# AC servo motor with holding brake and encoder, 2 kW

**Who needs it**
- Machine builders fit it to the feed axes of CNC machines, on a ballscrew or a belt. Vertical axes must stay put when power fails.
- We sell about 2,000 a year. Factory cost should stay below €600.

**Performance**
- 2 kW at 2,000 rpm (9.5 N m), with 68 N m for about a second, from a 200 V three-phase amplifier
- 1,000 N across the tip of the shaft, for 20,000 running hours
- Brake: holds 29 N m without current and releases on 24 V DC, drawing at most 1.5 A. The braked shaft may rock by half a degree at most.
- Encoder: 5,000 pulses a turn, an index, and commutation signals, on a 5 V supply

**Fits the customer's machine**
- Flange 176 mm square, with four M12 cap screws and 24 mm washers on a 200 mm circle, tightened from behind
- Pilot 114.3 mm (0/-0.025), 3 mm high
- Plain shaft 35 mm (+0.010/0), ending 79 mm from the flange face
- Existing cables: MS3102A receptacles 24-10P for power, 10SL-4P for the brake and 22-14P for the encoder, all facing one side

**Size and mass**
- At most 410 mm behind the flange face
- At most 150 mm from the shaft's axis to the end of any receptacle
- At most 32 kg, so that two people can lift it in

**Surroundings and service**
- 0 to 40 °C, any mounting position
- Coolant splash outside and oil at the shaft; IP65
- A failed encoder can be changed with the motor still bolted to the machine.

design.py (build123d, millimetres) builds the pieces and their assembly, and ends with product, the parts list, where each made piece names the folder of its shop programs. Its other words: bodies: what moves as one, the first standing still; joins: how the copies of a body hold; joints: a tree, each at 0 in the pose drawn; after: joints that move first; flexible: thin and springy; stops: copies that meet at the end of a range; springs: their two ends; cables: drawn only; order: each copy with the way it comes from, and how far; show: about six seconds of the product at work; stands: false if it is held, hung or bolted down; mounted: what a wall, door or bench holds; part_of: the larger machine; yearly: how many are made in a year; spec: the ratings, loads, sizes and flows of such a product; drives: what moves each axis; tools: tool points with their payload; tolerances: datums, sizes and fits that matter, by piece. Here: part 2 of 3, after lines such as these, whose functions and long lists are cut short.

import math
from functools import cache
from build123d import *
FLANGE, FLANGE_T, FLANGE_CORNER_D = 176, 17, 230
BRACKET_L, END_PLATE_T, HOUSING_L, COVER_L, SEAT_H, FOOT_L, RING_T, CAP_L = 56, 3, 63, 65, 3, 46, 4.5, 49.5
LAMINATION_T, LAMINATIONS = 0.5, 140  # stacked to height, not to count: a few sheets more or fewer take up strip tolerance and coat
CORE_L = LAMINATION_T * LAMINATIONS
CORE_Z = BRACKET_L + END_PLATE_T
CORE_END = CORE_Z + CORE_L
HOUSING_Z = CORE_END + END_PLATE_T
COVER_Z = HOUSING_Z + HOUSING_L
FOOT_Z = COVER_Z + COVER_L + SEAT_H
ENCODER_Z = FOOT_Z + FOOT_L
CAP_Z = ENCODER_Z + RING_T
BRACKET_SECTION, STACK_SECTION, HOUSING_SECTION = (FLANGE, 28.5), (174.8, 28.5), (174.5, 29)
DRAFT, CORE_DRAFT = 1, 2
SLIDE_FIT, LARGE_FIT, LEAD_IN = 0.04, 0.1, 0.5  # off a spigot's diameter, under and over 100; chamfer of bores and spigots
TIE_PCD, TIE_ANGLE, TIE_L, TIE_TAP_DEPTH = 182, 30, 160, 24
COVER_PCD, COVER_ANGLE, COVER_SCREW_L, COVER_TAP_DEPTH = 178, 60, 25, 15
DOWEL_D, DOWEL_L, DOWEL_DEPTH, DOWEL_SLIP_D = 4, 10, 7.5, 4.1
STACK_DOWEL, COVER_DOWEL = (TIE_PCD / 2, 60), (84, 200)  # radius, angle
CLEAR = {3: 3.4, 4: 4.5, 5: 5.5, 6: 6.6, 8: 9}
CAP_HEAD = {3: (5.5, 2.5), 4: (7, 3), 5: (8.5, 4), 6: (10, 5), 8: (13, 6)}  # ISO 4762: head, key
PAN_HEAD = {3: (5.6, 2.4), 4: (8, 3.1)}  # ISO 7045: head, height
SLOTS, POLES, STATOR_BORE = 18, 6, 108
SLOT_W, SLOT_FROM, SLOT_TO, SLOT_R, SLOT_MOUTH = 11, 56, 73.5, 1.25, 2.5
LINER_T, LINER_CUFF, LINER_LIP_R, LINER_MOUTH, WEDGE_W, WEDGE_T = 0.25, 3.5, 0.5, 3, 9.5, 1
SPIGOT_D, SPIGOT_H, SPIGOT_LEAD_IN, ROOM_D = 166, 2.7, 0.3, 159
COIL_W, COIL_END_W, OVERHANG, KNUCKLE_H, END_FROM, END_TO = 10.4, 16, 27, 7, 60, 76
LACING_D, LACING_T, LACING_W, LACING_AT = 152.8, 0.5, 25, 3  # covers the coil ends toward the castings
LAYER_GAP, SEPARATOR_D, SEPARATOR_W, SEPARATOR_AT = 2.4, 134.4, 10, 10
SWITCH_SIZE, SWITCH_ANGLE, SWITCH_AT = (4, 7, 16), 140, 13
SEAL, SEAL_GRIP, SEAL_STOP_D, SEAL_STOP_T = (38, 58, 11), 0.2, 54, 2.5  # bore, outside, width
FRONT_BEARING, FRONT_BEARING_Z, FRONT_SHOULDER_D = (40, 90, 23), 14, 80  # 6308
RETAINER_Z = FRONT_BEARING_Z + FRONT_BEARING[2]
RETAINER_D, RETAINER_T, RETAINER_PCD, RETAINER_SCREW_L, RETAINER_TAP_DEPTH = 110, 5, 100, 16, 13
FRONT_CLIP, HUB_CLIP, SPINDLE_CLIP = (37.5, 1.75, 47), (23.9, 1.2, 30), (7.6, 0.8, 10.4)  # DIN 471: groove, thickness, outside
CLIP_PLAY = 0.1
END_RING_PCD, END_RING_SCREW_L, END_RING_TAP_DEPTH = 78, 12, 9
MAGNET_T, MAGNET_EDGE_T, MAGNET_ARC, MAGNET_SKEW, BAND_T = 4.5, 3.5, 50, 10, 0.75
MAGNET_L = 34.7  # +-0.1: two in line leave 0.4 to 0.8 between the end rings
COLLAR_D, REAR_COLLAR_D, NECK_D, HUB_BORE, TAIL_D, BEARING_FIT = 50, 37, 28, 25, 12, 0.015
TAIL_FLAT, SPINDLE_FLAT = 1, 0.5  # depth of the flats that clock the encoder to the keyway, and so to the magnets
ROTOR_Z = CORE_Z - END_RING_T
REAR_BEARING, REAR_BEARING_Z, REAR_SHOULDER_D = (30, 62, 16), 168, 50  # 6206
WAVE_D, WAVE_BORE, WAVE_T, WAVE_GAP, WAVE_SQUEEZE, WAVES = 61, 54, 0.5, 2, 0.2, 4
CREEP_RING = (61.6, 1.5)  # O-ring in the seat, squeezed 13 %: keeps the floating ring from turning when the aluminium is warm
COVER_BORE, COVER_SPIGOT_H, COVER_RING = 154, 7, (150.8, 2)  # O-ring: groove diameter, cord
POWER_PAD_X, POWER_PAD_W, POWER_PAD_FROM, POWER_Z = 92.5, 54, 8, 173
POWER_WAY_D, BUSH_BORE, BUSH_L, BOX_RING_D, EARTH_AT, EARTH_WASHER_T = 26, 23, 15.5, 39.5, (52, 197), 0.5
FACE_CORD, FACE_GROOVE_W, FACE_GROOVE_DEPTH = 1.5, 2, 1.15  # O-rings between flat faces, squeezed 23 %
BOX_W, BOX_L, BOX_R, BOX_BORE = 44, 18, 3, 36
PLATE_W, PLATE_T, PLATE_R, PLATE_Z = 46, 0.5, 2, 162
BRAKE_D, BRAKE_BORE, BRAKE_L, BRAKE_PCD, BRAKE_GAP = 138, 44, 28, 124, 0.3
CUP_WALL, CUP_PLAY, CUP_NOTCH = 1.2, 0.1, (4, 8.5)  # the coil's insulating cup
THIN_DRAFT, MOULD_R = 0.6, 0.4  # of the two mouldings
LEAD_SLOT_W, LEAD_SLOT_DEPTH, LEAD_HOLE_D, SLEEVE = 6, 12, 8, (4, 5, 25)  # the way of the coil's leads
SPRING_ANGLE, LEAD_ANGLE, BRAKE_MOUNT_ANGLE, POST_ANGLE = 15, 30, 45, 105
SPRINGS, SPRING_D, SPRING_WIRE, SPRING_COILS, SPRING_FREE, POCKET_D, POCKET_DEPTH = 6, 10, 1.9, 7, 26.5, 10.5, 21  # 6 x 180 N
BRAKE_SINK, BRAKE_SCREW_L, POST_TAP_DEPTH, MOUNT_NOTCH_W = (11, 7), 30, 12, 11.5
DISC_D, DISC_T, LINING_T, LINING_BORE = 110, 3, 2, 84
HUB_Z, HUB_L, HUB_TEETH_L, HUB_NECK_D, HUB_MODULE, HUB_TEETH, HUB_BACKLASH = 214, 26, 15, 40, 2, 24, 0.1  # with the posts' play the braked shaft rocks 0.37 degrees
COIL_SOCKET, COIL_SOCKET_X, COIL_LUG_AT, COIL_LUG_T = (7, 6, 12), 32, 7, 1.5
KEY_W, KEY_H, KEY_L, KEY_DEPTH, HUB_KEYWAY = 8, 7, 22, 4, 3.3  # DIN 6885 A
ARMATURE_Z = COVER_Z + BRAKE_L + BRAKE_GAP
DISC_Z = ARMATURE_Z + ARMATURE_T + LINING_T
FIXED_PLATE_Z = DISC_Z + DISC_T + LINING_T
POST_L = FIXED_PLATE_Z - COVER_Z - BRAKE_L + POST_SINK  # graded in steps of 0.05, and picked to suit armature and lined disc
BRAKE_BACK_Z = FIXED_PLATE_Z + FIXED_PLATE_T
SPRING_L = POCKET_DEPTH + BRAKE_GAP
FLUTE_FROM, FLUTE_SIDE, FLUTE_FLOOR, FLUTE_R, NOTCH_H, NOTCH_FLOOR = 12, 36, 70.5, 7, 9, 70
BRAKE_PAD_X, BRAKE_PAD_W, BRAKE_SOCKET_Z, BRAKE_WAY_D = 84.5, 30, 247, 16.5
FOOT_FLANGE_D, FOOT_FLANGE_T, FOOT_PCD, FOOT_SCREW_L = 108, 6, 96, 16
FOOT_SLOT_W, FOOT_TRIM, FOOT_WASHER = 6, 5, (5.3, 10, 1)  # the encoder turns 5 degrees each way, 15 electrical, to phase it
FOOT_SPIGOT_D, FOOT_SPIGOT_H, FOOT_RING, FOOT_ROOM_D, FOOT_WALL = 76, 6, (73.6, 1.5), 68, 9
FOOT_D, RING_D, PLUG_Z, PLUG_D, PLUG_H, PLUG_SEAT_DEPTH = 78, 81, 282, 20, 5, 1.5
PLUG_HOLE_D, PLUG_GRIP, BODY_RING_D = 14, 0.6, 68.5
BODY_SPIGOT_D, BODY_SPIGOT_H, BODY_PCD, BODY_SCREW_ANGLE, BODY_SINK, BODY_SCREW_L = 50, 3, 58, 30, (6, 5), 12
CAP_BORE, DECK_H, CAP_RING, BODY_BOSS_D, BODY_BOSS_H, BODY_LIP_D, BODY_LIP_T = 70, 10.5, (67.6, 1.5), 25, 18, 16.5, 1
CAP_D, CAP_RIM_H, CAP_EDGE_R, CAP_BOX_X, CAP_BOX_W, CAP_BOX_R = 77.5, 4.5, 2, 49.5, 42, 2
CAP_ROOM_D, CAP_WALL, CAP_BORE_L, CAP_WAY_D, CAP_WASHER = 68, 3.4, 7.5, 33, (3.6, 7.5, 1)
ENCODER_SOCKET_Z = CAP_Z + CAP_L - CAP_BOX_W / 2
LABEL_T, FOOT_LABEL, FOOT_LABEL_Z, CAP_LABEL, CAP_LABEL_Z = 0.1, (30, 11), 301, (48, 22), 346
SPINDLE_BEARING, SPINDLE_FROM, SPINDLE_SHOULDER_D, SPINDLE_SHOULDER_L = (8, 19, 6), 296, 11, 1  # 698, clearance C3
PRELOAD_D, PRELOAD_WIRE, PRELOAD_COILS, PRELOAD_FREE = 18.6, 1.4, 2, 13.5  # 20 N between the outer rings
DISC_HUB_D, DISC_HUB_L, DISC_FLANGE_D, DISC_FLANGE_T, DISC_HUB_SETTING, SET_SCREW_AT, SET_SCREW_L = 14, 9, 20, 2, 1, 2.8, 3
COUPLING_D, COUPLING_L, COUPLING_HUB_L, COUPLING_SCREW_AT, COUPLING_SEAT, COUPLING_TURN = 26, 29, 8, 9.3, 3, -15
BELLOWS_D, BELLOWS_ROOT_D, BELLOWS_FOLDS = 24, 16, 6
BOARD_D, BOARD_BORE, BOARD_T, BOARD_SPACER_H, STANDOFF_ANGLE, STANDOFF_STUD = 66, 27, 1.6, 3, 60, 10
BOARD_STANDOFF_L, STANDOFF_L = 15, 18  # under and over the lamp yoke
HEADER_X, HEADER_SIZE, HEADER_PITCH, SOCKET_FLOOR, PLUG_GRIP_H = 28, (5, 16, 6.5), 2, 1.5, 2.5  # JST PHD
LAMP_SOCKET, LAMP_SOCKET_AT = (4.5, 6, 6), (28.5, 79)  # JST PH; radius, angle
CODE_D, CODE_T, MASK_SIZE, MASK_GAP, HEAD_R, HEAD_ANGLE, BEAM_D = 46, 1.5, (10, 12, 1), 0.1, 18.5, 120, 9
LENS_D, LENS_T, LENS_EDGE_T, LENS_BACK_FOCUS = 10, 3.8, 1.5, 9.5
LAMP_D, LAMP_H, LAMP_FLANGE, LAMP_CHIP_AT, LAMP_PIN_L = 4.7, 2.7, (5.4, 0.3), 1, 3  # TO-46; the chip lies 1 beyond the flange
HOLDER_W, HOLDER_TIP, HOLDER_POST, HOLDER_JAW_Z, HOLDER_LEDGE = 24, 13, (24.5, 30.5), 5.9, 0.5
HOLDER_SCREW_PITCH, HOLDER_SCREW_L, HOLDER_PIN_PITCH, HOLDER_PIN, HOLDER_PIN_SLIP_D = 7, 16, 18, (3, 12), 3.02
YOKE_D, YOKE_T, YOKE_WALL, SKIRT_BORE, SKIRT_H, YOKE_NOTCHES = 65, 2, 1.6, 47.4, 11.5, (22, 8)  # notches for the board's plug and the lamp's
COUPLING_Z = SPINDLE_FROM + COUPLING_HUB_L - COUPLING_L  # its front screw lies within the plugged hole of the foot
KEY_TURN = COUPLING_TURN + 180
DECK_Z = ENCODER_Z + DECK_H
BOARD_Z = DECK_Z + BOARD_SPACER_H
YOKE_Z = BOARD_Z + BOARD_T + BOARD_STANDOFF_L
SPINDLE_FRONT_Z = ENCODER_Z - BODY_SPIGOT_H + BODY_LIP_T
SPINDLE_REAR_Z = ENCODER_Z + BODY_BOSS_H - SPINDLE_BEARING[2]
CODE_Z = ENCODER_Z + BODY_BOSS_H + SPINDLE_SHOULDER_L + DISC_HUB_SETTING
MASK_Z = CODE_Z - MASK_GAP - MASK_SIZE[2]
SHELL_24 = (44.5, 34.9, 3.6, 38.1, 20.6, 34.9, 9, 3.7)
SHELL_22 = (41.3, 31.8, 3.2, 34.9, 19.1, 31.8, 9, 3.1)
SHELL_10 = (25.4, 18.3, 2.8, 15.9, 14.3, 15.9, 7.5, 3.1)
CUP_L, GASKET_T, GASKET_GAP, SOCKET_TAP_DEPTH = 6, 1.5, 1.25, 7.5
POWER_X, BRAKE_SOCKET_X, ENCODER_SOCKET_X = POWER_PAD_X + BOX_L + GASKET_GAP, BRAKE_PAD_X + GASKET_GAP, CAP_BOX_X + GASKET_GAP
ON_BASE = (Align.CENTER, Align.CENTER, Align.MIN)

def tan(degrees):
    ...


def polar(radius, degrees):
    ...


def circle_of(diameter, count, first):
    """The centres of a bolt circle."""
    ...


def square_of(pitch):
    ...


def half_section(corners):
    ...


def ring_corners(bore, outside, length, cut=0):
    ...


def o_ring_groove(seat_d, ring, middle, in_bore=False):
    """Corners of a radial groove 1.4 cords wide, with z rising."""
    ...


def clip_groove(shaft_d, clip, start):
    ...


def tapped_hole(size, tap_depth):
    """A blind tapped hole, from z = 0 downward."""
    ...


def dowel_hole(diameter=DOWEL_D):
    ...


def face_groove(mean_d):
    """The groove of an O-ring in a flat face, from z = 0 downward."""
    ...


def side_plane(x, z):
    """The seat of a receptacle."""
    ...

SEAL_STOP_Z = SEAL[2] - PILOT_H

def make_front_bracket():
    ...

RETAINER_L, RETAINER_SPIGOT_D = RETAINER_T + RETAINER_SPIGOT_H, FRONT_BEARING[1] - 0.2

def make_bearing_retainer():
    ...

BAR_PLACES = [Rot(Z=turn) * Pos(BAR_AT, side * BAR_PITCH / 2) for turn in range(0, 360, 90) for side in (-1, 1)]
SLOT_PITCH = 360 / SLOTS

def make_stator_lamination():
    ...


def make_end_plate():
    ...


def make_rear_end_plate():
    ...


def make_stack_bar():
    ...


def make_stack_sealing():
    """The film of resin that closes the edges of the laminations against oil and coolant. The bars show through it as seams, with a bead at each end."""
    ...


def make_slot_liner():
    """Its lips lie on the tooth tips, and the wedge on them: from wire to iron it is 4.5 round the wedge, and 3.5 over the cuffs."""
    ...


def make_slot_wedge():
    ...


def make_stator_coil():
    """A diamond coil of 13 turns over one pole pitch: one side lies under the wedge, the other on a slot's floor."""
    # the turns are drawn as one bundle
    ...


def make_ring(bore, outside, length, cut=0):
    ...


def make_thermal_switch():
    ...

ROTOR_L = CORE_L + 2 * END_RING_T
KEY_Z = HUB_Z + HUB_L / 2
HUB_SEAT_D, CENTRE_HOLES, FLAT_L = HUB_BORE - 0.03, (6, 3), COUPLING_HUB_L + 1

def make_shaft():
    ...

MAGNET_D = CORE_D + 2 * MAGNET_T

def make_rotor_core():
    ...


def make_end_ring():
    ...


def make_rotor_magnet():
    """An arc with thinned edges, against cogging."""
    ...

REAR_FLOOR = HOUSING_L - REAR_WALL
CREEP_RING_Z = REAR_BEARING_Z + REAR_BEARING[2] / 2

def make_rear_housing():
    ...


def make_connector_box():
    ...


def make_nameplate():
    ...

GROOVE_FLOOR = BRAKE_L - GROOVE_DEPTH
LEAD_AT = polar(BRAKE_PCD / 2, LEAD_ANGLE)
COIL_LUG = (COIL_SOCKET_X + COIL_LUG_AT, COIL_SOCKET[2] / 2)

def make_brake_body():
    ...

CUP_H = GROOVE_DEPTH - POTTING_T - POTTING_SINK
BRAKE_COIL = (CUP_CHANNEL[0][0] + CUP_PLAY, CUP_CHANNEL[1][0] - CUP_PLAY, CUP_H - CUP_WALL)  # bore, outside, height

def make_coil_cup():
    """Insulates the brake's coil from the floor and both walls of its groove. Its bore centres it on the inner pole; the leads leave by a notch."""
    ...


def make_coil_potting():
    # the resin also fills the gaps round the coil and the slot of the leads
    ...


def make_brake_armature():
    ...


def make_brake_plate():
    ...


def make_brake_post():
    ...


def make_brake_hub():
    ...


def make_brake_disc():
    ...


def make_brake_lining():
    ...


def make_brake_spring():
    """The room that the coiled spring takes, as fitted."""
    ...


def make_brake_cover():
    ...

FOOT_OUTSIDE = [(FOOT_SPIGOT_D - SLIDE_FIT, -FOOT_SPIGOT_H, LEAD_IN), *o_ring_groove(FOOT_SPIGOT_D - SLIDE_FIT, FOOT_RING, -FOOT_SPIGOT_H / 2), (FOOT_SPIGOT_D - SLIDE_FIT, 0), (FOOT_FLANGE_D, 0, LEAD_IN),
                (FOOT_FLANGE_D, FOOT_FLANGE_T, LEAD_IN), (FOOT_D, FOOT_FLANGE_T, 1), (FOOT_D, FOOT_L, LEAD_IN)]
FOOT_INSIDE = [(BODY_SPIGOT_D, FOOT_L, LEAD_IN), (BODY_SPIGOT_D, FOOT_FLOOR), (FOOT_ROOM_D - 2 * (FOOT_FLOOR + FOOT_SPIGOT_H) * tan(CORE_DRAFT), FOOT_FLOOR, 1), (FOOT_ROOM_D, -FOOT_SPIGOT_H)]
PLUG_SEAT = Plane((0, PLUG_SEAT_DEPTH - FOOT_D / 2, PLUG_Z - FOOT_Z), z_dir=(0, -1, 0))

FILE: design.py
def make_encoder_foot():
    groove = face_groove(BODY_RING_D)
    with BuildPart() as foot:
        revolve(half_section(FOOT_OUTSIDE + FOOT_INSIDE), Axis.Z)
        with BuildSketch():
            with BuildLine(mode=Mode.PRIVATE):
                arc = CenterArc((0, 0), FOOT_PCD / 2, -FOOT_TRIM, 2 * FOOT_TRIM)
            with PolarLocations(0, 4, 45):
                SlotArc(arc, FOOT_SLOT_W)
        extrude(amount=FOOT_FLANGE_T, mode=Mode.SUBTRACT)
        with Locations((0, 0, FOOT_L)):
            add(groove, mode=Mode.SUBTRACT)
            with PolarLocations(BODY_PCD / 2, 3, BODY_SCREW_ANGLE):
                Hole(3 / 2, FOOT_WALL + 1)
        with Locations(PLUG_SEAT):
            Hole(PLUG_HOLE_D / 2, 8)
            Cylinder(PLUG_D / 2 + 0.5, PLUG_H, align=ON_BASE, mode=Mode.SUBTRACT)
    return foot.part


BODY_OUTSIDE = [(BODY_SPIGOT_D - SLIDE_FIT, -BODY_SPIGOT_H, LEAD_IN), (BODY_SPIGOT_D - SLIDE_FIT, 0), (RING_D, 0, 0.3), (RING_D, RING_T, 0.3), (CAP_BORE - SLIDE_FIT, RING_T),
                *o_ring_groove(CAP_BORE - SLIDE_FIT, CAP_RING, (RING_T + DECK_H) / 2), (CAP_BORE - SLIDE_FIT, DECK_H, LEAD_IN), (BODY_BOSS_D, DECK_H), (BODY_BOSS_D, BODY_BOSS_H, LEAD_IN)]
BODY_INSIDE = [(SPINDLE_BEARING[1] + 0.02, BODY_BOSS_H, 0.3), (SPINDLE_BEARING[1] + 0.02, BODY_LIP_T - BODY_SPIGOT_H), (BODY_LIP_D, BODY_LIP_T - BODY_SPIGOT_H), (BODY_LIP_D, -BODY_SPIGOT_H)]
HOLDER_SCREWS, HOLDER_PINS = ([(sum(HOLDER_POST) / 2, side * pitch / 2) for side in (-1, 1)] for pitch in (HOLDER_SCREW_PITCH, HOLDER_PIN_PITCH))
STANDOFFS = circle_of(BODY_PCD, 3, STANDOFF_ANGLE)


def at_head(radial, across=0):
    """A place by the read head, in the encoder's coordinates."""
    return polar(math.hypot(radial, across), HEAD_ANGLE + math.degrees(math.atan2(across, radial)))


DECK_HOLES, DECK_PINS = STANDOFFS + [at_head(*xy) for xy in HOLDER_SCREWS], [at_head(*xy) for xy in HOLDER_PINS]


def make_encoder_body():
    pin_hole = dowel_hole(HOLDER_PIN[0])
    with BuildPart() as body:
        revolve(half_section(BODY_OUTSIDE + BODY_INSIDE), Axis.Z)
        with Locations((0, 0, DECK_H)):
            with PolarLocations(BODY_PCD / 2, 3, BODY_SCREW_ANGLE):
                CounterBoreHole(CLEAR[3] / 2, BODY_SINK[0] / 2, BODY_SINK[1])
            with Locations(*DECK_HOLES):
                Hole(3 / 2)
            with Locations(*DECK_PINS):
                add(pin_hole, mode=Mode.SUBTRACT)
    return body.part


CAP_FLOOR = CAP_L - CAP_WALL
CAP_REGISTER = [(0, 0), (CAP_BORE + 1.5, 0), (CAP_BORE, 1), (CAP_BORE, CAP_BORE_L), (CAP_BORE - 4, CAP_BORE_L + 2), (0, CAP_BORE_L + 2)]
CAP_WAY_TO = 28


def cap_diameter(z):
    return CAP_D - 2 * (z - CAP_RIM_H) * tan(DRAFT)


@cache
def cap_skin(stock=0):
    """Rim, drafted cup and the square boss for the receptacle."""
    with BuildPart() as skin:
        revolve(half_section([(0, -stock), (RING_D + 2 * stock * tan(CORE_DRAFT), -stock), (RING_D - 2 * (CAP_RIM_H - 1) * tan(CORE_DRAFT), CAP_RIM_H - 1),
                              (CAP_D, CAP_RIM_H), (cap_diameter(CAP_L), CAP_L), (0, CAP_L)]), Axis.Z)
        fillet(skin.edges().group_by(Axis.Z)[-1], CAP_EDGE_R)
        with BuildSketch(side_plane(CAP_BOX_X + stock, ENCODER_SOCKET_Z - CAP_Z)):
            RectangleRounded(CAP_BOX_W - 1 - 2 * stock * tan(DRAFT), CAP_BOX_W - 1 - 2 * stock * tan(DRAFT), CAP_BOX_R)
        extrude(amount=CAP_WAY_TO - 4 - CAP_BOX_X - stock, taper=-DRAFT)
    return skin.part


@cache
def cap_room():
    with BuildPart() as room:
        revolve(half_section([(0, -3), (CAP_ROOM_D + 6 * tan(1.5), -3), (CAP_ROOM_D - 2 * CAP_FLOOR * tan(1.5), CAP_FLOOR), (0, CAP_FLOOR)]), Axis.Z)
        fillet(room.edges().group_by(Axis.Z)[-1], 1)
    return room.part


def make_encoder_cap():
    """Its screws draw the rim onto the body; the standoffs are their tie rods, and end 0.5 short of the floor."""
    skin, room, socket_hole = cap_skin(), cap_room(), tapped_hole(3, SOCKET_TAP_DEPTH)
    with BuildPart() as cap:
        add(skin)
        add(room, mode=Mode.SUBTRACT)
        revolve(half_section(CAP_REGISTER), Axis.Z, mode=Mode.SUBTRACT)
        with Locations((0, 0, CAP_L)), Locations(*STANDOFFS):
            Hole(CLEAR[3] / 2, CAP_WALL + 1)
        with Locations(side_plane(CAP_BOX_X, ENCODER_SOCKET_Z - CAP_Z)):
            Hole(CAP_WAY_D / 2, CAP_BOX_X - CAP_WAY_TO)
            with Locations(*square_of(SHELL_22[1])):
                add(socket_hole, mode=Mode.SUBTRACT)
    return cap.part


SPINDLE_D, DISC_SEAT_D = SPINDLE_BEARING[0] + 0.005, SPINDLE_BEARING[0] - 0.02  # k5 under the bearings
SHOULDER_Z, SPINDLE_TO = ENCODER_Z + BODY_BOSS_H, CODE_Z + DISC_HUB_L
SPINDLE = [(d, z - SPINDLE_FROM, *cut) for d, z, *cut in [
    (0, SPINDLE_FROM), (SPINDLE_D, SPINDLE_FROM, LEAD_IN), *clip_groove(SPINDLE_D, SPINDLE_CLIP, SPINDLE_FRONT_Z - SPINDLE_CLIP[1] - CLIP_PLAY),
    (SPINDLE_D, SHOULDER_Z), (SPINDLE_SHOULDER_D, SHOULDER_Z), (SPINDLE_SHOULDER_D, SHOULDER_Z + SPINDLE_SHOULDER_L), (DISC_SEAT_D, SHOULDER_Z + SPINDLE_SHOULDER_L),
    (DISC_SEAT_D, SPINDLE_TO, LEAD_IN), (0, SPINDLE_TO)]]
SPINDLE_FLATS = [(0, FLAT_L), (SPINDLE_TO - SPINDLE_FROM - 2 * SET_SCREW_AT, SPINDLE_TO - SPINDLE_FROM)]  # from, to: for the coupling and for the hub's screw
DISC_SEAT_Z = DISC_HUB_L - CODE_T
DISC_HUB = [(SPINDLE_BEARING[0], 0, 0.3), (DISC_HUB_D, 0, LEAD_IN), (DISC_HUB_D, DISC_SEAT_Z - DISC_FLANGE_T), (DISC_FLANGE_D, DISC_SEAT_Z - DISC_FLANGE_T, 0.3), (DISC_FLANGE_D, DISC_SEAT_Z),
            (DISC_HUB_D, DISC_SEAT_Z), (DISC_HUB_D, DISC_HUB_L, 0.3), (SPINDLE_BEARING[0], DISC_HUB_L, 0.3)]
BEARING_SPACER_L = SPINDLE_REAR_Z - SPINDLE_FRONT_Z - SPINDLE_BEARING[2]
BEARING_SPACER = ring_corners(SPINDLE_BEARING[0] + 0.1, SPINDLE_SHOULDER_D, BEARING_SPACER_L)


def make_encoder_spindle():
    with BuildPart() as spindle:
        revolve(half_section(SPINDLE), Axis.Z)
        for start, end in SPINDLE_FLATS:
            with Locations(side_plane(SPINDLE_BEARING[0] / 2 - SPINDLE_FLAT, (start + end) / 2)):
                Box(SPINDLE_D, end - start, 2 * SPINDLE_FLAT, align=ON_BASE, mode=Mode.SUBTRACT)
    return spindle.part


def make_disc_hub():
    """The disc hangs under its flange. It slides on the spindle to set the gap to the mask, and comes off to free the board."""
    with BuildPart() as hub:
        revolve(half_section(DISC_HUB), Axis.Z)
        with Locations(side_plane(DISC_HUB_D / 2, SET_SCREW_AT)):
            Hole(3 / 2, DISC_HUB_D / 2)
    return hub.part


def make_bearing_spacer():
    """Lies between the inner rings, and is the stop for pressing on the second."""
    with BuildPart() as spacer:
        revolve(half_section(BEARING_SPACER), Axis.Z)
    return spacer.part


def make_preload_spring():
    """The room that the coiled spring takes, as fitted."""
    return make_ring(PRELOAD_D - 2 * PRELOAD_WIRE, PRELOAD_D, BEARING_SPACER_L)


HOLDER_H, MASK_STOP = MASK_Z - DECK_Z + HOLDER_LEDGE, HEAD_R + MASK_SIZE[0] / 2 + 0.1


def holder_section(stock=0):
    with BuildSketch(Plane.XZ) as section:
        with BuildLine():
            Polyline((HOLDER_POST[0], -stock), (HOLDER_POST[1], -stock), (HOLDER_POST[1], HOLDER_H + stock), (HOLDER_TIP, HOLDER_H + stock), (HOLDER_TIP, HOLDER_JAW_Z), (HOLDER_POST[0], HOLDER_JAW_Z), close=True)
        make_face()
        fillet(section.vertices().filter_by_position(Axis.Y, HOLDER_JAW_Z - 1, HOLDER_JAW_Z + 1), 0.5)
    return section.sketch


def make_mask_holder():
    with BuildPart() as holder:
        extrude(holder_section(), HOLDER_W / 2, both=True)
        with Locations((MASK_STOP, 0, HOLDER_H - HOLDER_LEDGE)):
            Box(MASK_STOP, HOLDER_W, HOLDER_LEDGE, align=(Align.MAX, Align.CENTER, Align.MIN), mode=Mode.SUBTRACT)
        with Locations((HEAD_R, 0)):
            Hole(BEAM_D / 2)
        with Locations(*HOLDER_SCREWS):
            Hole(CLEAR[3] / 2)
        with Locations(*HOLDER_PINS):
            Hole(HOLDER_PIN_SLIP_D / 2)
    return holder.part


TOWER_H, SKIRT_D = LENS_EDGE_T + LENS_BACK_FOCUS + LAMP_CHIP_AT, SKIRT_BORE + 2 * YOKE_WALL
LENS_SEAT_D, LAMP_HOLE_D = LENS_D + 0.1, LAMP_D + 0.1
TOWER = [(0, YOKE_T), (LENS_SEAT_D + 2 * YOKE_WALL, YOKE_T), (LAMP_HOLE_D + 2 * YOKE_WALL, TOWER_H), (0, TOWER_H)]
LIGHT_WAY = [(0, 0), (LENS_SEAT_D, 0), (LENS_SEAT_D, LENS_EDGE_T), (BEAM_D, LENS_EDGE_T), (BEAM_D, YOKE_T + 1), (LAMP_HOLE_D, TOWER_H - 1.5), (LAMP_HOLE_D, TOWER_H), (0, TOWER_H)]


def make_lamp_yoke():
    """A hood over the code disc: its tower holds lens and lamp, and its roof and skirt keep every wire off disc and hub."""
    lean = 2 * SKIRT_H * tan(THIN_DRAFT)
    with BuildPart() as tower:
        revolve(half_section(TOWER), Axis.Z)
    with BuildPart() as light_way:
        revolve(half_section(LIGHT_WAY), Axis.Z)
    with BuildPart() as yoke:
        revolve(half_section([(SKIRT_BORE, 0), (SKIRT_BORE + lean, -SKIRT_H), (SKIRT_D - lean, -SKIRT_H), (SKIRT_D, 0)]), Axis.Z)
        with BuildSketch():
            with PolarLocations(SKIRT_BORE / 2, 1, HEAD_ANGLE):
                Rectangle(HOLDER_W, HOLDER_W + 1)
        extrude(amount=-SKIRT_H, taper=-DRAFT, mode=Mode.SUBTRACT)
        with BuildSketch():
            Circle(YOKE_D / 2)
            for angle, width in zip((0, LAMP_SOCKET_AT[1]), YOKE_NOTCHES):
                with PolarLocations(SKIRT_D / 2 + 0.2 + 5, 1, angle):
                    RectangleRounded(10, width, 1.5, mode=Mode.SUBTRACT)
            with Locations(*STANDOFFS):
                Circle(3.2 / 2, mode=Mode.SUBTRACT)
        extrude(amount=YOKE_T)
        with Locations(at_head(HEAD_R)):
            add(tower.part)
            fillet(yoke.edges(Select.LAST).filter_by(GeomType.CIRCLE).sort_by(SortBy.RADIUS)[-1], 2 * MOULD_R)
            add(light_way.part, mode=Mode.SUBTRACT)
    return yoke.part


def make_encoder_board():
    with BuildPart() as board:
        with BuildSketch():
            Circle(BOARD_D / 2)
            Circle(BOARD_BORE / 2, mode=Mode.SUBTRACT)
            with PolarLocations(HOLDER_POST[0] - 0.5 + 10, 1, HEAD_ANGLE):
                RectangleRounded(20, HOLDER_W + 1, 1, mode=Mode.SUBTRACT)
        extrude(amount=BOARD_T)
        with Locations(*STANDOFFS):
            Hole(3.2 / 2)
    return board.part


# ---------------------------------------------------------------- bought parts

def make_cap_screw(size, length):
    head, key = CAP_HEAD[size]
    with BuildPart() as screw:
        revolve(half_section([(0, -length), (size, -length, 0.1 * size), (size, 0), (head, 0), (head, size, 0.1 * size), (0, size)]), Axis.Z)
        with BuildSketch(Plane.XY.offset(size)):
            RegularPolygon(key / 2, 6, major_radius=False)
        extrude(amount=-0.55 * size, mode=Mode.SUBTRACT)
    return screw.part


def make_pan_screw(size, length):
    head, height = PAN_HEAD[size]
    with BuildPart() as screw:
        revolve(half_section([(0, -length), (size, -length, 0.1 * size), (size, 0), (head, 0), (head, height), (0, height)]), Axis.Z)
        fillet(screw.edges().group_by(Axis.Z)[-1], 0.55 * height)
        with BuildSketch(Plane.XY.offset(height)):
            Rectangle(size, size / 4)
            Rectangle(size / 4, size)
        extrude(amount=-0.6 * height, mode=Mode.SUBTRACT)
    return screw.part


def make_set_screw(size, length):
    with BuildPart() as screw:
        revolve(half_section([(0, -length), (size, -length, 0.12 * size), (size, 0), (0, 0)]), Axis.Z)
        with BuildSketch():
            RegularPolygon(size / 4, 6, major_radius=False)
        extrude(amount=-0.4 * size, mode=Mode.SUBTRACT)
    return screw.part


def make_pin(diameter, length):
    with BuildPart() as pin:
        revolve(half_section([(0, 0), (diameter, 0, 0.4), (diameter, length, 0.4), (0, length)]), Axis.Z)
    return pin.part


def make_spring_pin():
    """Slit, and drawn nearly closed, as it sits in its holes."""
    with BuildPart() as pin:
        revolve(half_section([(0.6 * DOWEL_D, 0), (DOWEL_D + 0.04, 0, 0.4), (DOWEL_D + 0.04, DOWEL_L, 0.4), (0.6 * DOWEL_D, DOWEL_L)]), Axis.Z)
        Box(DOWEL_D, 0.3, DOWEL_L, align=(Align.MIN, Align.CENTER, Align.MIN), mode=Mode.SUBTRACT)
    return pin.part


def race_d(bearing):
    return bearing[0] + 0.31 * (bearing[1] - bearing[0])


def ball_track(bearing, play=0):
    """The room that the balls run in."""
    with BuildPart() as track:
        with Locations((0, 0, bearing[2] / 2)):
            Torus((bearing[0] + bearing[1]) / 4, 0.15 * (bearing[1] - bearing[0]) + play)
    return track.part


def make_inner_ring(bearing):
    track = ball_track(bearing, 0.02)
    with BuildPart() as ring:
        revolve(half_section(ring_corners(bearing[0], race_d(bearing), bearing[2], bearing[2] / 20)), Axis.Z)
        add(track, mode=Mode.SUBTRACT)
    return ring.part


def make_outer_ring(bearing):
    # the balls and both seals are drawn as part of this ring
    bore, outside, width = bearing
    lip, rim, cut = race_d(bearing) + 0.3, outside - 0.26 * (outside - bore), width / 20
    balls = ball_track(bearing)
    with BuildPart() as ring:
        revolve(half_section([(lip, cut), (rim, cut), (rim, 0), (outside, 0, cut), (outside, width, cut), (rim, width), (rim, width - cut), (lip, width - cut)]), Axis.Z)
        add(balls)
    return ring.part


def make_shaft_seal():
    """Its closed back is at z = 0. The open side, with the lip and its spring, faces the machine's oil."""
    bore, outside, width = SEAL
    with BuildPart() as seal:
        revolve(half_section([(bore + 1, 0), (outside + SEAL_GRIP, 0, LEAD_IN), (outside + SEAL_GRIP, width, 1), (outside - 6, width), (outside - 6, 3), (bore + 7, 3),
                              (bore + 7, width - 2), (bore + 2, width - 2), (bore - 0.6, width - 3.5), (bore + 3, 3)]), Axis.Z)
    return seal.part


def make_circlip(clip):
    groove, thickness, outside = clip
    width = (outside - groove) / 2
    with BuildPart() as ring:
        with BuildSketch():
            Circle(outside / 2)
            with Locations((-groove / 2 - 0.7 * width, 0)), GridLocations(0, 2 * width, 1, 2):
                Circle(0.6 * width)
                Circle(0.25 * width, mode=Mode.SUBTRACT)
            Circle(groove / 2, mode=Mode.SUBTRACT)
            with Locations((-outside / 2, 0)):
                Rectangle(outside / 2, 0.7 * width, mode=Mode.SUBTRACT)
        extrude(amount=thickness)
    return ring.part


def make_wave_washer():
    """Drawn a little higher than the gap that it presses in."""
    swing, steps = WAVE_GAP + WAVE_SQUEEZE - WAVE_T, 6
    sections = []
    for k in range(steps + 1):
        with BuildSketch(Plane.XZ.rotated((0, 0, 360 / WAVES * k / steps))) as section:
            with Locations(((WAVE_D + WAVE_BORE) / 4, WAVE_T / 2 + swing * math.sin(math.pi * k / steps) ** 2)):
                Rectangle((WAVE_D - WAVE_BORE) / 2, WAVE_T)
        sections.append(section.sketch)
    with BuildPart() as wave:
        loft(sections, ruled=True)
    with BuildPart() as washer:
        with PolarLocations(0, WAVES):
            add(wave.part)
    return washer.part


def make_o_ring(ring):
    with BuildPart() as o_ring:
        Torus((ring[0] + ring[1]) / 2, ring[1] / 2)
    return o_ring.part


def make_key():
    with BuildPart() as key:
        with BuildSketch():
            SlotOverall(KEY_L, KEY_W, rotation=90)
        extrude(amount=KEY_H)
    return key.part


POWER_PINS = [(0, 0), *circle_of(20, 6, 0)]
BRAKE_PINS = [(-2.4, 0), (2.4, 0)]
ENCODER_PINS = [(5 * (k - (count - 1) / 2), 4.3 * row) for row, count in zip(range(2, -3, -1), (3, 4, 5, 4, 3)) for k in range(count)]


def flange_outline(shell):
    with BuildSketch() as flange:
        RectangleRounded(shell[0], shell[0], (shell[0] - shell[1]) / 2 - 0.5)
        with Locations(*square_of(shell[1])):
            Circle(shell[7] / 2, mode=Mode.SUBTRACT)
    return flange.sketch


def make_receptacle(shell, pins, pin_d):
    """Square flange, threaded barrel with its key and pins, rear shell and solder cups."""
    flange_t, thread_d, thread_l, rear_d, rear_l = shell[2:7]
    tip, insert = flange_t + thread_l, flange_t + 0.3 * thread_l
    with BuildPart() as receptacle:
        extrude(flange_outline(shell), flange_t)
        revolve(half_section([(0, -rear_l), (rear_d, -rear_l, LEAD_IN), (rear_d, 0), (thread_d - 1.5, flange_t), (thread_d - 1.5, flange_t + 2.5), (thread_d, flange_t + 3.2),
                              (thread_d, tip, 1), (thread_d - 4.5, tip), (thread_d - 4.5, insert), (0, insert)]), Axis.Z)
        with Locations((0, thread_d / 2 - 2.5, insert)):
            Box(1.6, 1.6, 0.6 * thread_l, align=ON_BASE)
        with BuildSketch(Plane.XY.offset(-rear_l - CUP_L)):
            with Locations(*pins):
                Circle(pin_d / 2)
        extrude(amount=rear_l + CUP_L + tip - 3)
    return receptacle.part


def make_gasket(shell):
    with BuildPart() as gasket:
        extrude(flange_outline(shell), GASKET_T)
        Hole(shell[5] / 2 + 0.1)
    return gasket.part


def make_coupling():
    """Bellows between two slit hubs, each with a D-shaped bore and a clamp screw. It must take 0.25 of offset between shaft and spindle, which have two bearings each."""
    # the bellows' wall of 0.1 is drawn thicker
    middle = COUPLING_L - 2 * COUPLING_HUB_L
    bellows = [((BELLOWS_D, BELLOWS_ROOT_D)[k % 2], COUPLING_HUB_L + middle * k / (2 * BELLOWS_FOLDS)) for k in range(2 * BELLOWS_FOLDS + 1)]
    with BuildPart() as coupling:
        revolve(half_section([(TAIL_D, 0, 0.3), (COUPLING_D, 0, LEAD_IN), (COUPLING_D, COUPLING_HUB_L), *bellows, (COUPLING_D, COUPLING_L - COUPLING_HUB_L), (COUPLING_D, COUPLING_L, LEAD_IN),
                              (SPINDLE_D, COUPLING_L, 0.3), (SPINDLE_D, COUPLING_L - COUPLING_HUB_L), *[(d - 1.5, z) for d, z in bellows[::-1]], (TAIL_D, COUPLING_HUB_L)]), Axis.Z)
        for z, flat_at in ((COUPLING_HUB_L / 2, TAIL_D / 2 - TAIL_FLAT), (COUPLING_L - COUPLING_HUB_L / 2, SPINDLE_BEARING[0] / 2 - SPINDLE_FLAT)):
            with Locations((-flat_at - 1, 0, z)):
                Box(2, TAIL_D, COUPLING_HUB_L)
            with Locations((COUPLING_D / 4 + 1, 0, z)):
                Box(COUPLING_D / 2, 1, COUPLING_HUB_L, mode=Mode.SUBTRACT)
            with Locations(Plane((COUPLING_SCREW_AT, -COUPLING_SEAT, z), z_dir=(0, -1, 0))):
                Hole(3 / 2)
                Hole(3.2 / 2, COUPLING_SEAT)
                Cylinder(3, COUPLING_D / 2, align=ON_BASE, mode=Mode.SUBTRACT)
    return coupling.part


def make_access_plug():
    with BuildPart() as plug:
        with BuildSketch(Plane.XZ):
            with BuildLine():
                Polyline((0, PLUG_H), (0, 1), (4.5, 1), (4.5, -8), (PLUG_HOLE_D / 2 - 0.5, -8), (PLUG_HOLE_D / 2 + 0.9, -6), ((PLUG_HOLE_D + PLUG_GRIP) / 2, -5.6),
                         ((PLUG_HOLE_D + PLUG_GRIP) / 2, 0), (PLUG_D / 2, 0), (PLUG_D / 2, 1))
                TangentArc((0, PLUG_H), (PLUG_D / 2, 1), tangent=(1, 0))
            make_face()
        revolve(axis=Axis.Z)
    return plug.part


def make_label(size, diameter):
    """Foil that lies on a round face; the centre of that face is the origin, and the foil looks along X."""
    half = math.degrees(size[0] / diameter)
    with BuildPart() as label:
        with BuildSketch(Plane.XZ.rotated((0, 0, -half))):
            with Locations((diameter / 2 + LABEL_T / 2, 0)):
                Rectangle(LABEL_T, size[1])
        revolve(axis=Axis.Z, revolution_arc=2 * half)
    return label.part


def make_standoff(length):
    with BuildPart() as standoff:
        with BuildSketch():
            RegularPolygon(5.5 / 2, 6, major_radius=False)
        extrude(amount=length)
        with Locations((0, 0, -STANDOFF_STUD)):
            Cylinder(3 / 2, STANDOFF_STUD, align=ON_BASE)
        with Locations((0, 0, length)):
            Hole(3 / 2, STANDOFF_STUD)
    return standoff.part


def make_block(size):
    with BuildPart() as block:
        Box(*size, align=ON_BASE)
    return block.part


def make_socket(size):
    """A shrouded socket with a keyway in one wall."""
    with BuildPart() as socket:
        Box(*size, align=ON_BASE)
        with Locations((0, 0, SOCKET_FLOOR)):
            Box(size[0] - 1, size[1] - 1, size[2], align=ON_BASE, mode=Mode.SUBTRACT)
            with Locations((size[0] / 2 - 0.5, 0)):
                Box(1, 3, size[2], align=ON_BASE, mode=Mode.SUBTRACT)
    return socket.part


def make_plug(size):
    """The keyed plug for a socket of that size."""
    height = size[2] - SOCKET_FLOOR + PLUG_GRIP_H
    with BuildPart() as plug:
        Box(size[0] - 1, size[1] - 1, height, align=ON_BASE)
        with Locations((size[0] / 2 - 0.5, 0)):
            Box(1, 2.8, height, align=ON_BASE)
    return plug.part


def make_brake_socket():
    """It lies on its side, held by a lug."""
    socket = make_socket(COIL_SOCKET)
    with BuildPart() as holder:
        with BuildSketch(Plane.XZ.offset(COIL_SOCKET[1] / 2)):
            with Locations((COIL_SOCKET[0] / 2 + COIL_LUG_AT / 2, COIL_SOCKET[2] / 2)):
                Rectangle(COIL_LUG_AT, COIL_LUG_AT)
            with Locations((COIL_LUG_AT, COIL_SOCKET[2] / 2)):
                Circle(3.2 / 2, mode=Mode.SUBTRACT)
        extrude(amount=-COIL_LUG_T)
        add(socket)
    return holder.part


def make_lamp():
    with BuildPart() as lamp:
        Cylinder(LAMP_D / 2, LAMP_H, align=ON_BASE)
        Cylinder(LAMP_FLANGE[0] / 2, LAMP_FLANGE[1], align=ON_BASE)
        with Locations((0, 0, -LAMP_PIN_L)), GridLocations(2.5, 0, 2, 1):
            Box(0.5, 0.5, LAMP_PIN_L, align=ON_BASE)
    return lamp.part


def make_lens():
    # the asphere is drawn as an arc
    with BuildPart() as lens:
        with BuildSketch(Plane.XZ):
            with BuildLine():
                Polyline((0, LENS_T), (0, 0), (LENS_D / 2, 0), (LENS_D / 2, LENS_EDGE_T))
                TangentArc((0, LENS_T), (LENS_D / 2, LENS_EDGE_T), tangent=(1, 0))
            make_face()
        revolve(axis=Axis.Z)
    return lens.part


def make_earth_lug():
    with BuildPart() as lug:
        with BuildSketch():
            Circle(4.5)
            with Locations((7, 0)):
                Rectangle(14, 4)
            Circle(4.3 / 2, mode=Mode.SUBTRACT)
        extrude(amount=1)
        with BuildSketch(Plane.YZ.offset(7)):
            with Locations((0, 2.8)):
                Circle(2.6)
        extrude(amount=7)
    return lug.part


# ---------------------------------------------------------------- assembly

MOTOR = Location((0, 0, FLANGE / 2), (-90, 0, 0))
FLIP = Rot(X=180)


def at(z, xy=(0, 0), turn=0):
    """A place in the motor: turned about the shaft, then off the axis and along it."""
    return MOTOR * Rot(Z=turn) * Pos(*xy, z)


def on_side(x, z, uv=(0, 0), turn=0):
    return MOTOR * Rot(Z=turn) * side_plane(x, z).location * Pos(*uv)


GASKET_SINK = (GASKET_T - GASKET_GAP) / 2
COUPLING_SCREWS = [at(z, (COUPLING_SCREW_AT, -COUPLING_SEAT), COUPLING_TURN) * Rot(X=90) for z in (COUPLING_Z + COUPLING_HUB_L / 2, COUPLING_Z + COUPLING_L - COUPLING_HUB_L / 2)]
MAGNET_TURNS = [(row, 360 * k / POLES + (row - 0.5) * MAGNET_SKEW) for row in (0, 1) for k in range(POLES)]
SLOT_TURNS = [SLOT_PITCH * (k + 0.5) for k in range(SLOTS)]
EARTH_PLACE = at(HOUSING_Z + REAR_FLOOR, (EARTH_AT[0], 0), EARTH_AT[1]) * Rot(Z=-90) * FLIP
COIL_SOCKET_Z = BRAKE_BACK_Z + COIL_SOCKET[1] / 2
COIL_SOCKET_PLACE = at(COIL_SOCKET_Z, (COIL_SOCKET_X, COIL_SOCKET[2])) * Rot(X=90)
LAMP_Z, SLEEVE_Z = YOKE_Z + TOWER_H + LAMP_FLANGE[1], BRAKE_BACK_Z + 1 - SLEEVE[2]

if __name__ == "__main__":
    lamination, bar, liner, wedge, coil = make_stator_lamination(), make_stack_bar(), make_slot_liner(), make_slot_wedge(), make_stator_coil()
    lacing, magnet, end_ring, earth_pin = make_ring(LACING_D, LACING_D + 2 * LACING_T, LACING_W), make_rotor_magnet(), make_end_ring(), make_spring_pin()
    spring, post, lining, standoff, board_standoff = make_brake_spring(), make_brake_post(), make_brake_lining(), make_standoff(STANDOFF_L), make_standoff(BOARD_STANDOFF_L)
    foot_washer, cap_washer, ring_screw, holder_pin = make_ring(*FOOT_WASHER), make_ring(*CAP_WASHER), make_cap_screw(4, END_RING_SCREW_L), make_pin(*HOLDER_PIN)
    small_inner, small_outer, board_spacer = make_inner_ring(SPINDLE_BEARING), make_outer_ring(SPINDLE_BEARING), make_ring(3.2, 6, BOARD_SPACER_H)

    tie_bolt, retainer_screw, brake_screw, cover_screw = make_cap_screw(8, TIE_L), make_cap_screw(5, RETAINER_SCREW_L), make_cap_screw(6, BRAKE_SCREW_L), make_cap_screw(6, COVER_SCREW_L)
    foot_screw, body_screw, holder_screw, clamp_screw = make_cap_screw(5, FOOT_SCREW_L), make_cap_screw(3, BODY_SCREW_L), make_cap_screw(3, HOLDER_SCREW_L), make_cap_screw(3, 10)
    box_screw, short_screw, separator = make_pan_screw(3, 30), make_pan_screw(3, 10), make_ring(SEPARATOR_D, SEPARATOR_D + 2 * LACING_T, SEPARATOR_W)
    assembly = Compound(children=[
        at(0) * make_front_bracket(),  # Front bracket-1
        at(SEAL_STOP_Z) * FLIP * make_shaft_seal(),  # Shaft seal-1
        at(FRONT_BEARING_Z) * make_outer_ring(FRONT_BEARING),  # Front bearing outer ring-1
        at(FRONT_BEARING_Z) * make_inner_ring(FRONT_BEARING),  # Front bearing inner ring-1
        at(RETAINER_Z + RETAINER_L) * FLIP * make_bearing_retainer(),  # Bearing retainer-1
        *[at(RETAINER_Z + RETAINER_L, xy) * retainer_screw for xy in circle_of(RETAINER_PCD, 4, 0)],  # Retainer screw
        *[at(z, polar(*STACK_DOWEL)) * earth_pin for z in (BRACKET_L - DOWEL_DEPTH, HOUSING_Z + DOWEL_DEPTH - DOWEL_L)],  # Earth pin
        at(COVER_Z - DOWEL_DEPTH, polar(*COVER_DOWEL)) * make_pin(DOWEL_D, DOWEL_L),  # Dowel-1
        at(BRACKET_L) * make_end_plate(),  # End plate-1
        at(CORE_END) * make_rear_end_plate(),  # Rear end plate-1
        *[at(CORE_Z + k * LAMINATION_T) * lamination for k in range(LAMINATIONS)],  # Stator lamination
        *[at(BRACKET_L + 0.5) * place * bar for place in BAR_PLACES],  # Stack bar
        *[at(CORE_Z - LINER_CUFF, turn=turn) * liner for turn in SLOT_TURNS],  # Slot liner
        *[at(CORE_Z, turn=k * SLOT_PITCH) * coil for k in range(SLOTS)],  # Stator coil
        *[at(0, turn=turn) * side_plane(SLOT_FROM + LINER_T, CORE_Z + CORE_L / 2).location * wedge for turn in SLOT_TURNS],  # Slot wedge
        *[at(z) * lacing for z in (CORE_Z - LACING_AT - LACING_W, CORE_END + LACING_AT)],  # Coil lacing
        *[at(z) * separator for z in (CORE_Z - SEPARATOR_AT - SEPARATOR_W, CORE_END + SEPARATOR_AT)],  # Phase separator
        at(CORE_Z) * make_stack_sealing(),  # Stack sealing-1
        at(CORE_END + SWITCH_AT, (END_FROM - 0.2 - SWITCH_SIZE[0] / 2, 0), SWITCH_ANGLE) * make_thermal_switch(),  # Thermal switch-1
        at(0, turn=KEY_TURN) * make_shaft(),  # Shaft-1
        at(FRONT_BEARING_Z - FRONT_CLIP[1]) * make_circlip(FRONT_CLIP),  # Bearing circlip-1
        at(ROTOR_Z) * make_rotor_core(),  # Rotor core-1
        *[at(CORE_Z + (row + 0.5) * CORE_L / 2 - MAGNET_L / 2, turn=turn) * magnet for row, turn in MAGNET_TURNS],  # Rotor magnet
        at(CORE_Z) * make_ring(MAGNET_D, MAGNET_D + 2 * BAND_T, CORE_L),  # Magnet band-1
        *[at(z) * end_ring for z in (ROTOR_Z, CORE_END)],  # End ring
        *[at(z, xy) * turn * ring_screw for z, turn in ((ROTOR_Z, FLIP), (ROTOR_Z + ROTOR_L, Rot())) for xy in circle_of(END_RING_PCD, 3, 0)],  # End ring screw
        at(REAR_BEARING_Z) * make_outer_ring(REAR_BEARING),  # Rear bearing outer ring-1
        at(REAR_BEARING_Z) * make_inner_ring(REAR_BEARING),  # Rear bearing inner ring-1
        at(REAR_BEARING_Z + REAR_BEARING[2] - WAVE_SQUEEZE / 2) * make_wave_washer(),  # Wave washer-1
        at(CREEP_RING_Z) * make_o_ring(CREEP_RING),  # Bearing O-ring-1
        at(HOUSING_Z) * make_rear_housing(),  # Rear housing-1
        *[at(COVER_Z, xy) * tie_bolt for xy in circle_of(TIE_PCD, 4, TIE_ANGLE)],  # Tie bolt
        EARTH_PLACE * make_ring(4.3, 8, EARTH_WASHER_T),  # Earth washer-1
        EARTH_PLACE * Pos(Z=EARTH_WASHER_T) * make_earth_lug(),  # Earth lug-1
        EARTH_PLACE * Pos(Z=EARTH_WASHER_T + 1) * make_pan_screw(4, 10),  # Earth screw-1
        at(HOUSING_Z, (0, -HOUSING_SECTION[0] / 2)) * Rot(X=90 - DRAFT) * Pos(Y=PLATE_Z - HOUSING_Z) * make_nameplate(),  # Nameplate-1
        on_side(POWER_PAD_X - BUSH_L, POWER_Z) * make_ring(BUSH_BORE, POWER_WAY_D - 0.1, BUSH_L, LEAD_IN),  # Lead bush-1
        on_side(POWER_PAD_X - FACE_GROOVE_DEPTH / 2, POWER_Z) * make_o_ring((BOX_RING_D - FACE_CORD, FACE_CORD)),  # Box O-ring-1
        on_side(POWER_PAD_X, POWER_Z) * make_connector_box(),  # Connector box-1
        on_side(POWER_PAD_X + BOX_L - GASKET_SINK, POWER_Z) * make_gasket(SHELL_24),  # Power gasket-1
        on_side(POWER_X, POWER_Z) * make_receptacle(SHELL_24, POWER_PINS, 3.6),  # Power receptacle-1
        *[on_side(POWER_X + SHELL_24[2], POWER_Z, uv) * box_screw for uv in square_of(SHELL_24[1])],  # Box screw
        at(COVER_Z) * make_brake_body(),  # Brake body-1
        at(COVER_Z + GROOVE_FLOOR) * make_coil_cup(),  # Coil cup-1
        at(COVER_Z + GROOVE_FLOOR + CUP_WALL) * make_ring(*BRAKE_COIL, MOULD_R),  # Brake coil-1
        at(COVER_Z + GROOVE_FLOOR + CUP_H) * make_coil_potting(),  # Coil potting-1
        at(SLEEVE_Z, LEAD_AT) * make_ring(*SLEEVE),  # Brake sleeve-1
        *[at(COVER_Z + BRAKE_L - BRAKE_SINK[1], xy) * brake_screw for xy in circle_of(BRAKE_PCD, 3, BRAKE_MOUNT_ANGLE)],  # Brake screw
        *[at(BRAKE_BACK_Z, xy) * brake_screw for xy in circle_of(BRAKE_PCD, 3, POST_ANGLE)],  # Brake screw
        *[at(ARMATURE_Z - SPRING_L, xy) * spring for xy in circle_of(BRAKE_PCD, SPRINGS, SPRING_ANGLE)],  # Brake spring
        *[at(FIXED_PLATE_Z - POST_L, xy) * post for xy in circle_of(BRAKE_PCD, 3, POST_ANGLE)],  # Brake post
        at(ARMATURE_Z) * make_brake_armature(),  # Brake armature-1
        at(DISC_Z) * make_brake_disc(),  # Brake disc-1
        *[at(z) * lining for z in (DISC_Z - LINING_T, DISC_Z + DISC_T)],  # Brake lining
        at(FIXED_PLATE_Z) * make_brake_plate(),  # Brake plate-1
        COIL_SOCKET_PLACE * make_brake_socket(),  # Brake socket-1
        COIL_SOCKET_PLACE * Pos(Z=SOCKET_FLOOR) * make_plug(COIL_SOCKET),  # Brake plug-1
        at(BRAKE_BACK_Z + COIL_LUG_T, COIL_LUG) * make_pan_screw(3, 6),  # Socket screw-1
        on_side(HUB_BORE / 2 - KEY_DEPTH, KEY_Z, turn=KEY_TURN) * make_key(),  # Hub key-1
        at(HUB_Z, turn=KEY_TURN) * make_brake_hub(),  # Brake hub-1
        at(HUB_Z + HUB_L) * make_circlip(HUB_CLIP),  # Hub circlip-1
        at(COVER_Z + COVER_SPIGOT_H / 2) * make_o_ring(COVER_RING),  # Cover O-ring-1
        at(COVER_Z) * make_brake_cover(),  # Brake cover-1
        *[at(COVER_Z + FLUTE_FROM, xy) * cover_screw for xy in circle_of(COVER_PCD, 4, COVER_ANGLE)],  # Cover screw
        on_side(BRAKE_PAD_X - GASKET_SINK, BRAKE_SOCKET_Z) * make_gasket(SHELL_10),  # Brake gasket-1
        on_side(BRAKE_SOCKET_X, BRAKE_SOCKET_Z) * make_receptacle(SHELL_10, BRAKE_PINS, 1.6),  # Brake receptacle-1
        *[on_side(BRAKE_SOCKET_X + SHELL_10[2], BRAKE_SOCKET_Z, uv) * short_screw for uv in square_of(SHELL_10[1])],  # Receptacle screw
        at(FOOT_Z - FOOT_SPIGOT_H / 2) * make_o_ring(FOOT_RING),  # Foot O-ring-1
        at(FOOT_Z) * make_encoder_foot(),  # Encoder foot-1
        *[at(FOOT_Z + FOOT_FLANGE_T, xy) * foot_washer for xy in circle_of(FOOT_PCD, 4, 45)],  # Foot washer
        *[at(FOOT_Z + FOOT_FLANGE_T + FOOT_WASHER[2], xy) * foot_screw for xy in circle_of(FOOT_PCD, 4, 45)],  # Foot screw
        at(FOOT_Z) * PLUG_SEAT.location * make_access_plug(),  # Access plug-1
        at(FOOT_LABEL_Z, turn=-90) * make_label(FOOT_LABEL, FOOT_D),  # Foot label-1
        at(COUPLING_Z, turn=COUPLING_TURN) * make_coupling(),  # Coupling-1
        *[place * clamp_screw for place in COUPLING_SCREWS],  # Coupling screw
        at(ENCODER_Z - FACE_GROOVE_DEPTH / 2) * make_o_ring((BODY_RING_D - FACE_CORD, FACE_CORD)),  # Body O-ring-1
        at(ENCODER_Z) * make_encoder_body(),  # Encoder body-1
        *[at(DECK_Z - BODY_SINK[1], xy) * body_screw for xy in circle_of(BODY_PCD, 3, BODY_SCREW_ANGLE)],  # Body screw
        *[at(z) * small_outer for z in (SPINDLE_FRONT_Z, SPINDLE_REAR_Z)],  # Spindle bearing outer ring
        *[at(z) * small_inner for z in (SPINDLE_FRONT_Z, SPINDLE_REAR_Z)],  # Spindle bearing inner ring
        at(SPINDLE_REAR_Z - BEARING_SPACER_L) * make_bearing_spacer(),  # Bearing spacer-1
        at(SPINDLE_REAR_Z - BEARING_SPACER_L) * make_preload_spring(),  # Preload spring-1
        at(SPINDLE_FROM, turn=KEY_TURN) * make_encoder_spindle(),  # Encoder spindle-1
        at(SPINDLE_FRONT_Z - SPINDLE_CLIP[1]) * make_circlip(SPINDLE_CLIP),  # Spindle circlip-1
        *[at(DECK_Z, xy) * board_spacer for xy in STANDOFFS],  # Board spacer
        at(BOARD_Z) * make_encoder_board(),  # Encoder board-1
        at(BOARD_Z + BOARD_T, (HEADER_X, 0)) * make_socket(HEADER_SIZE),  # Board socket-1
        at(BOARD_Z + BOARD_T + SOCKET_FLOOR, (HEADER_X, 0)) * make_plug(HEADER_SIZE),  # Board plug-1
        at(BOARD_Z + BOARD_T, (LAMP_SOCKET_AT[0], 0), LAMP_SOCKET_AT[1]) * make_socket(LAMP_SOCKET),  # Lamp socket-1
        at(BOARD_Z + BOARD_T + SOCKET_FLOOR, (LAMP_SOCKET_AT[0], 0), LAMP_SOCKET_AT[1]) * make_plug(LAMP_SOCKET),  # Lamp plug-1
        *[at(BOARD_Z + BOARD_T, xy) * board_standoff for xy in STANDOFFS],  # Board standoff
        *[at(DECK_Z - DOWEL_DEPTH, xy) * holder_pin for xy in DECK_PINS],  # Holder dowel
        at(DECK_Z, turn=HEAD_ANGLE) * make_mask_holder(),  # Mask holder-1
        *[at(DECK_Z + HOLDER_H, xy, HEAD_ANGLE) * holder_screw for xy in HOLDER_SCREWS],  # Holder screw
        at(MASK_Z, (HEAD_R, 0), HEAD_ANGLE) * make_block(MASK_SIZE),  # Mask-1
        at(SPINDLE_TO, turn=KEY_TURN) * FLIP * make_disc_hub(),  # Disc hub-1
        on_side(SPINDLE_BEARING[0] / 2 - SPINDLE_FLAT + SET_SCREW_L, SPINDLE_TO - SET_SCREW_AT, turn=KEY_TURN) * make_set_screw(3, SET_SCREW_L),  # Hub set screw-1
        at(CODE_Z) * make_ring(DISC_HUB_D + 0.2, CODE_D, CODE_T),  # Code disc-1
        at(YOKE_Z) * make_lamp_yoke(),  # Lamp yoke-1
        at(YOKE_Z + LENS_EDGE_T, (HEAD_R, 0), HEAD_ANGLE) * FLIP * make_lens(),  # Lens-1
        at(LAMP_Z, (HEAD_R, 0), HEAD_ANGLE) * FLIP * make_lamp(),  # Lamp-1
        *[at(YOKE_Z + YOKE_T, xy) * standoff for xy in STANDOFFS],  # Standoff
        at(ENCODER_Z + (RING_T + DECK_H) / 2) * make_o_ring(CAP_RING),  # Cap O-ring-1
        at(CAP_Z) * make_encoder_cap(),  # Encoder cap-1
        *[at(CAP_Z + CAP_L, xy) * cap_washer for xy in STANDOFFS],  # Cap washer
        *[at(CAP_Z + CAP_L + CAP_WASHER[2], xy) * short_screw for xy in STANDOFFS],  # Cap screw
        at(CAP_LABEL_Z, (cap_diameter(CAP_LABEL_Z - CAP_Z) / 2 + 0.03, 0), 180) * Rot(Y=-DRAFT) * Pos(X=-CAP_D / 2) * make_label(CAP_LABEL, CAP_D),  # Cap label-1
        on_side(CAP_BOX_X - GASKET_SINK, ENCODER_SOCKET_Z) * make_gasket(SHELL_22),  # Encoder gasket-1
        on_side(ENCODER_SOCKET_X, ENCODER_SOCKET_Z) * make_receptacle(SHELL_22, ENCODER_PINS, 1.6),  # Encoder receptacle-1
        *[on_side(ENCODER_SOCKET_X + SHELL_22[2], ENCODER_SOCKET_Z, uv) * short_screw for uv in square_of(SHELL_22[1])],  # Receptacle screw
    ])


def world(x, y, z):
    return [x, z, FLANGE / 2 - y]


def way(x, y, z):
    return [x, z, -y]


def copies(piece, count, first=1):
    return [f"{piece}-{k}" for k in range(first, first + count)]


def lead(diameter, colour, *points):
    """A wire on the frame, through (point, direction) in the motor's own frame."""
    return {"d": diameter, "finish": f"{colour} plastic", "through": [["frame", world(*point), way(*heading)] for point, heading in points]}


def round_coils(radius, angle, rise=0, climb=0, way_round=1):
    """A point over the rear coil ends, heading round them."""
    return (*polar(radius, angle), CORE_END + OVERHANG + rise), (*polar(way_round, angle + 90), climb)


def jumper(radius, start, end, colour):
    lift = 11 if end - start > 2 * SLOT_PITCH else None
    over = [round_coils(radius, start + lift, 4), round_coils(radius, end - lift, 4)] if lift else [round_coils(radius, (start + end) / 2, 3.5)]
    return lead(2.5, colour, round_coils(radius, start + 1, 0, 0.6), *over, round_coils(radius, end - 1, 0, -0.6))


def cup(x, z, shell, pin):
    return (x - shell[6] - CUP_L, pin[0], z + pin[1]), OUT


OUT, UP, BACK, FORWARD = (1, 0, 0), (0, -1, 0), (0, 0, 1), (0, 0, -1)
# Each phase is six coils, wound left and right in turn; the red one starts the other way round, which sets the three 120 degrees apart.
PHASES = [("red", 70, 180, 4), ("white", 62, 180 - SLOT_PITCH, 1), ("black", 66, 180 + SLOT_PITCH, 0)]  # colour, radius of its jumpers, first coil, pin
POLE_PITCH = 360 / POLES
POWER_CUPS = [cup(POWER_X, POWER_Z, SHELL_24, pin) for pin in POWER_PINS]
WALL_X, LEAD_RISE = ROOM_D / 2, 12.5
EARTH_LUG_END = (Rot(Z=EARTH_AT[1]) * Pos(EARTH_AT[0], -14, HOUSING_Z + REAR_FLOOR - EARTH_WASHER_T - 2.8)).position


def to_receptacle(radius, side, pin, rise):
    """The end of a lead that comes round the wall on the side of +Y or -Y: through the bush to its solder cup."""
    y, z = (0.7 * v for v in POWER_PINS[pin])
    turn = math.degrees(math.asin((y + side * (WALL_X + 4 - radius)) / radius))
    return round_coils(radius, turn, rise, way_round=-side), ((WALL_X + 4, y, POWER_Z + z), OUT), POWER_CUPS[pin]
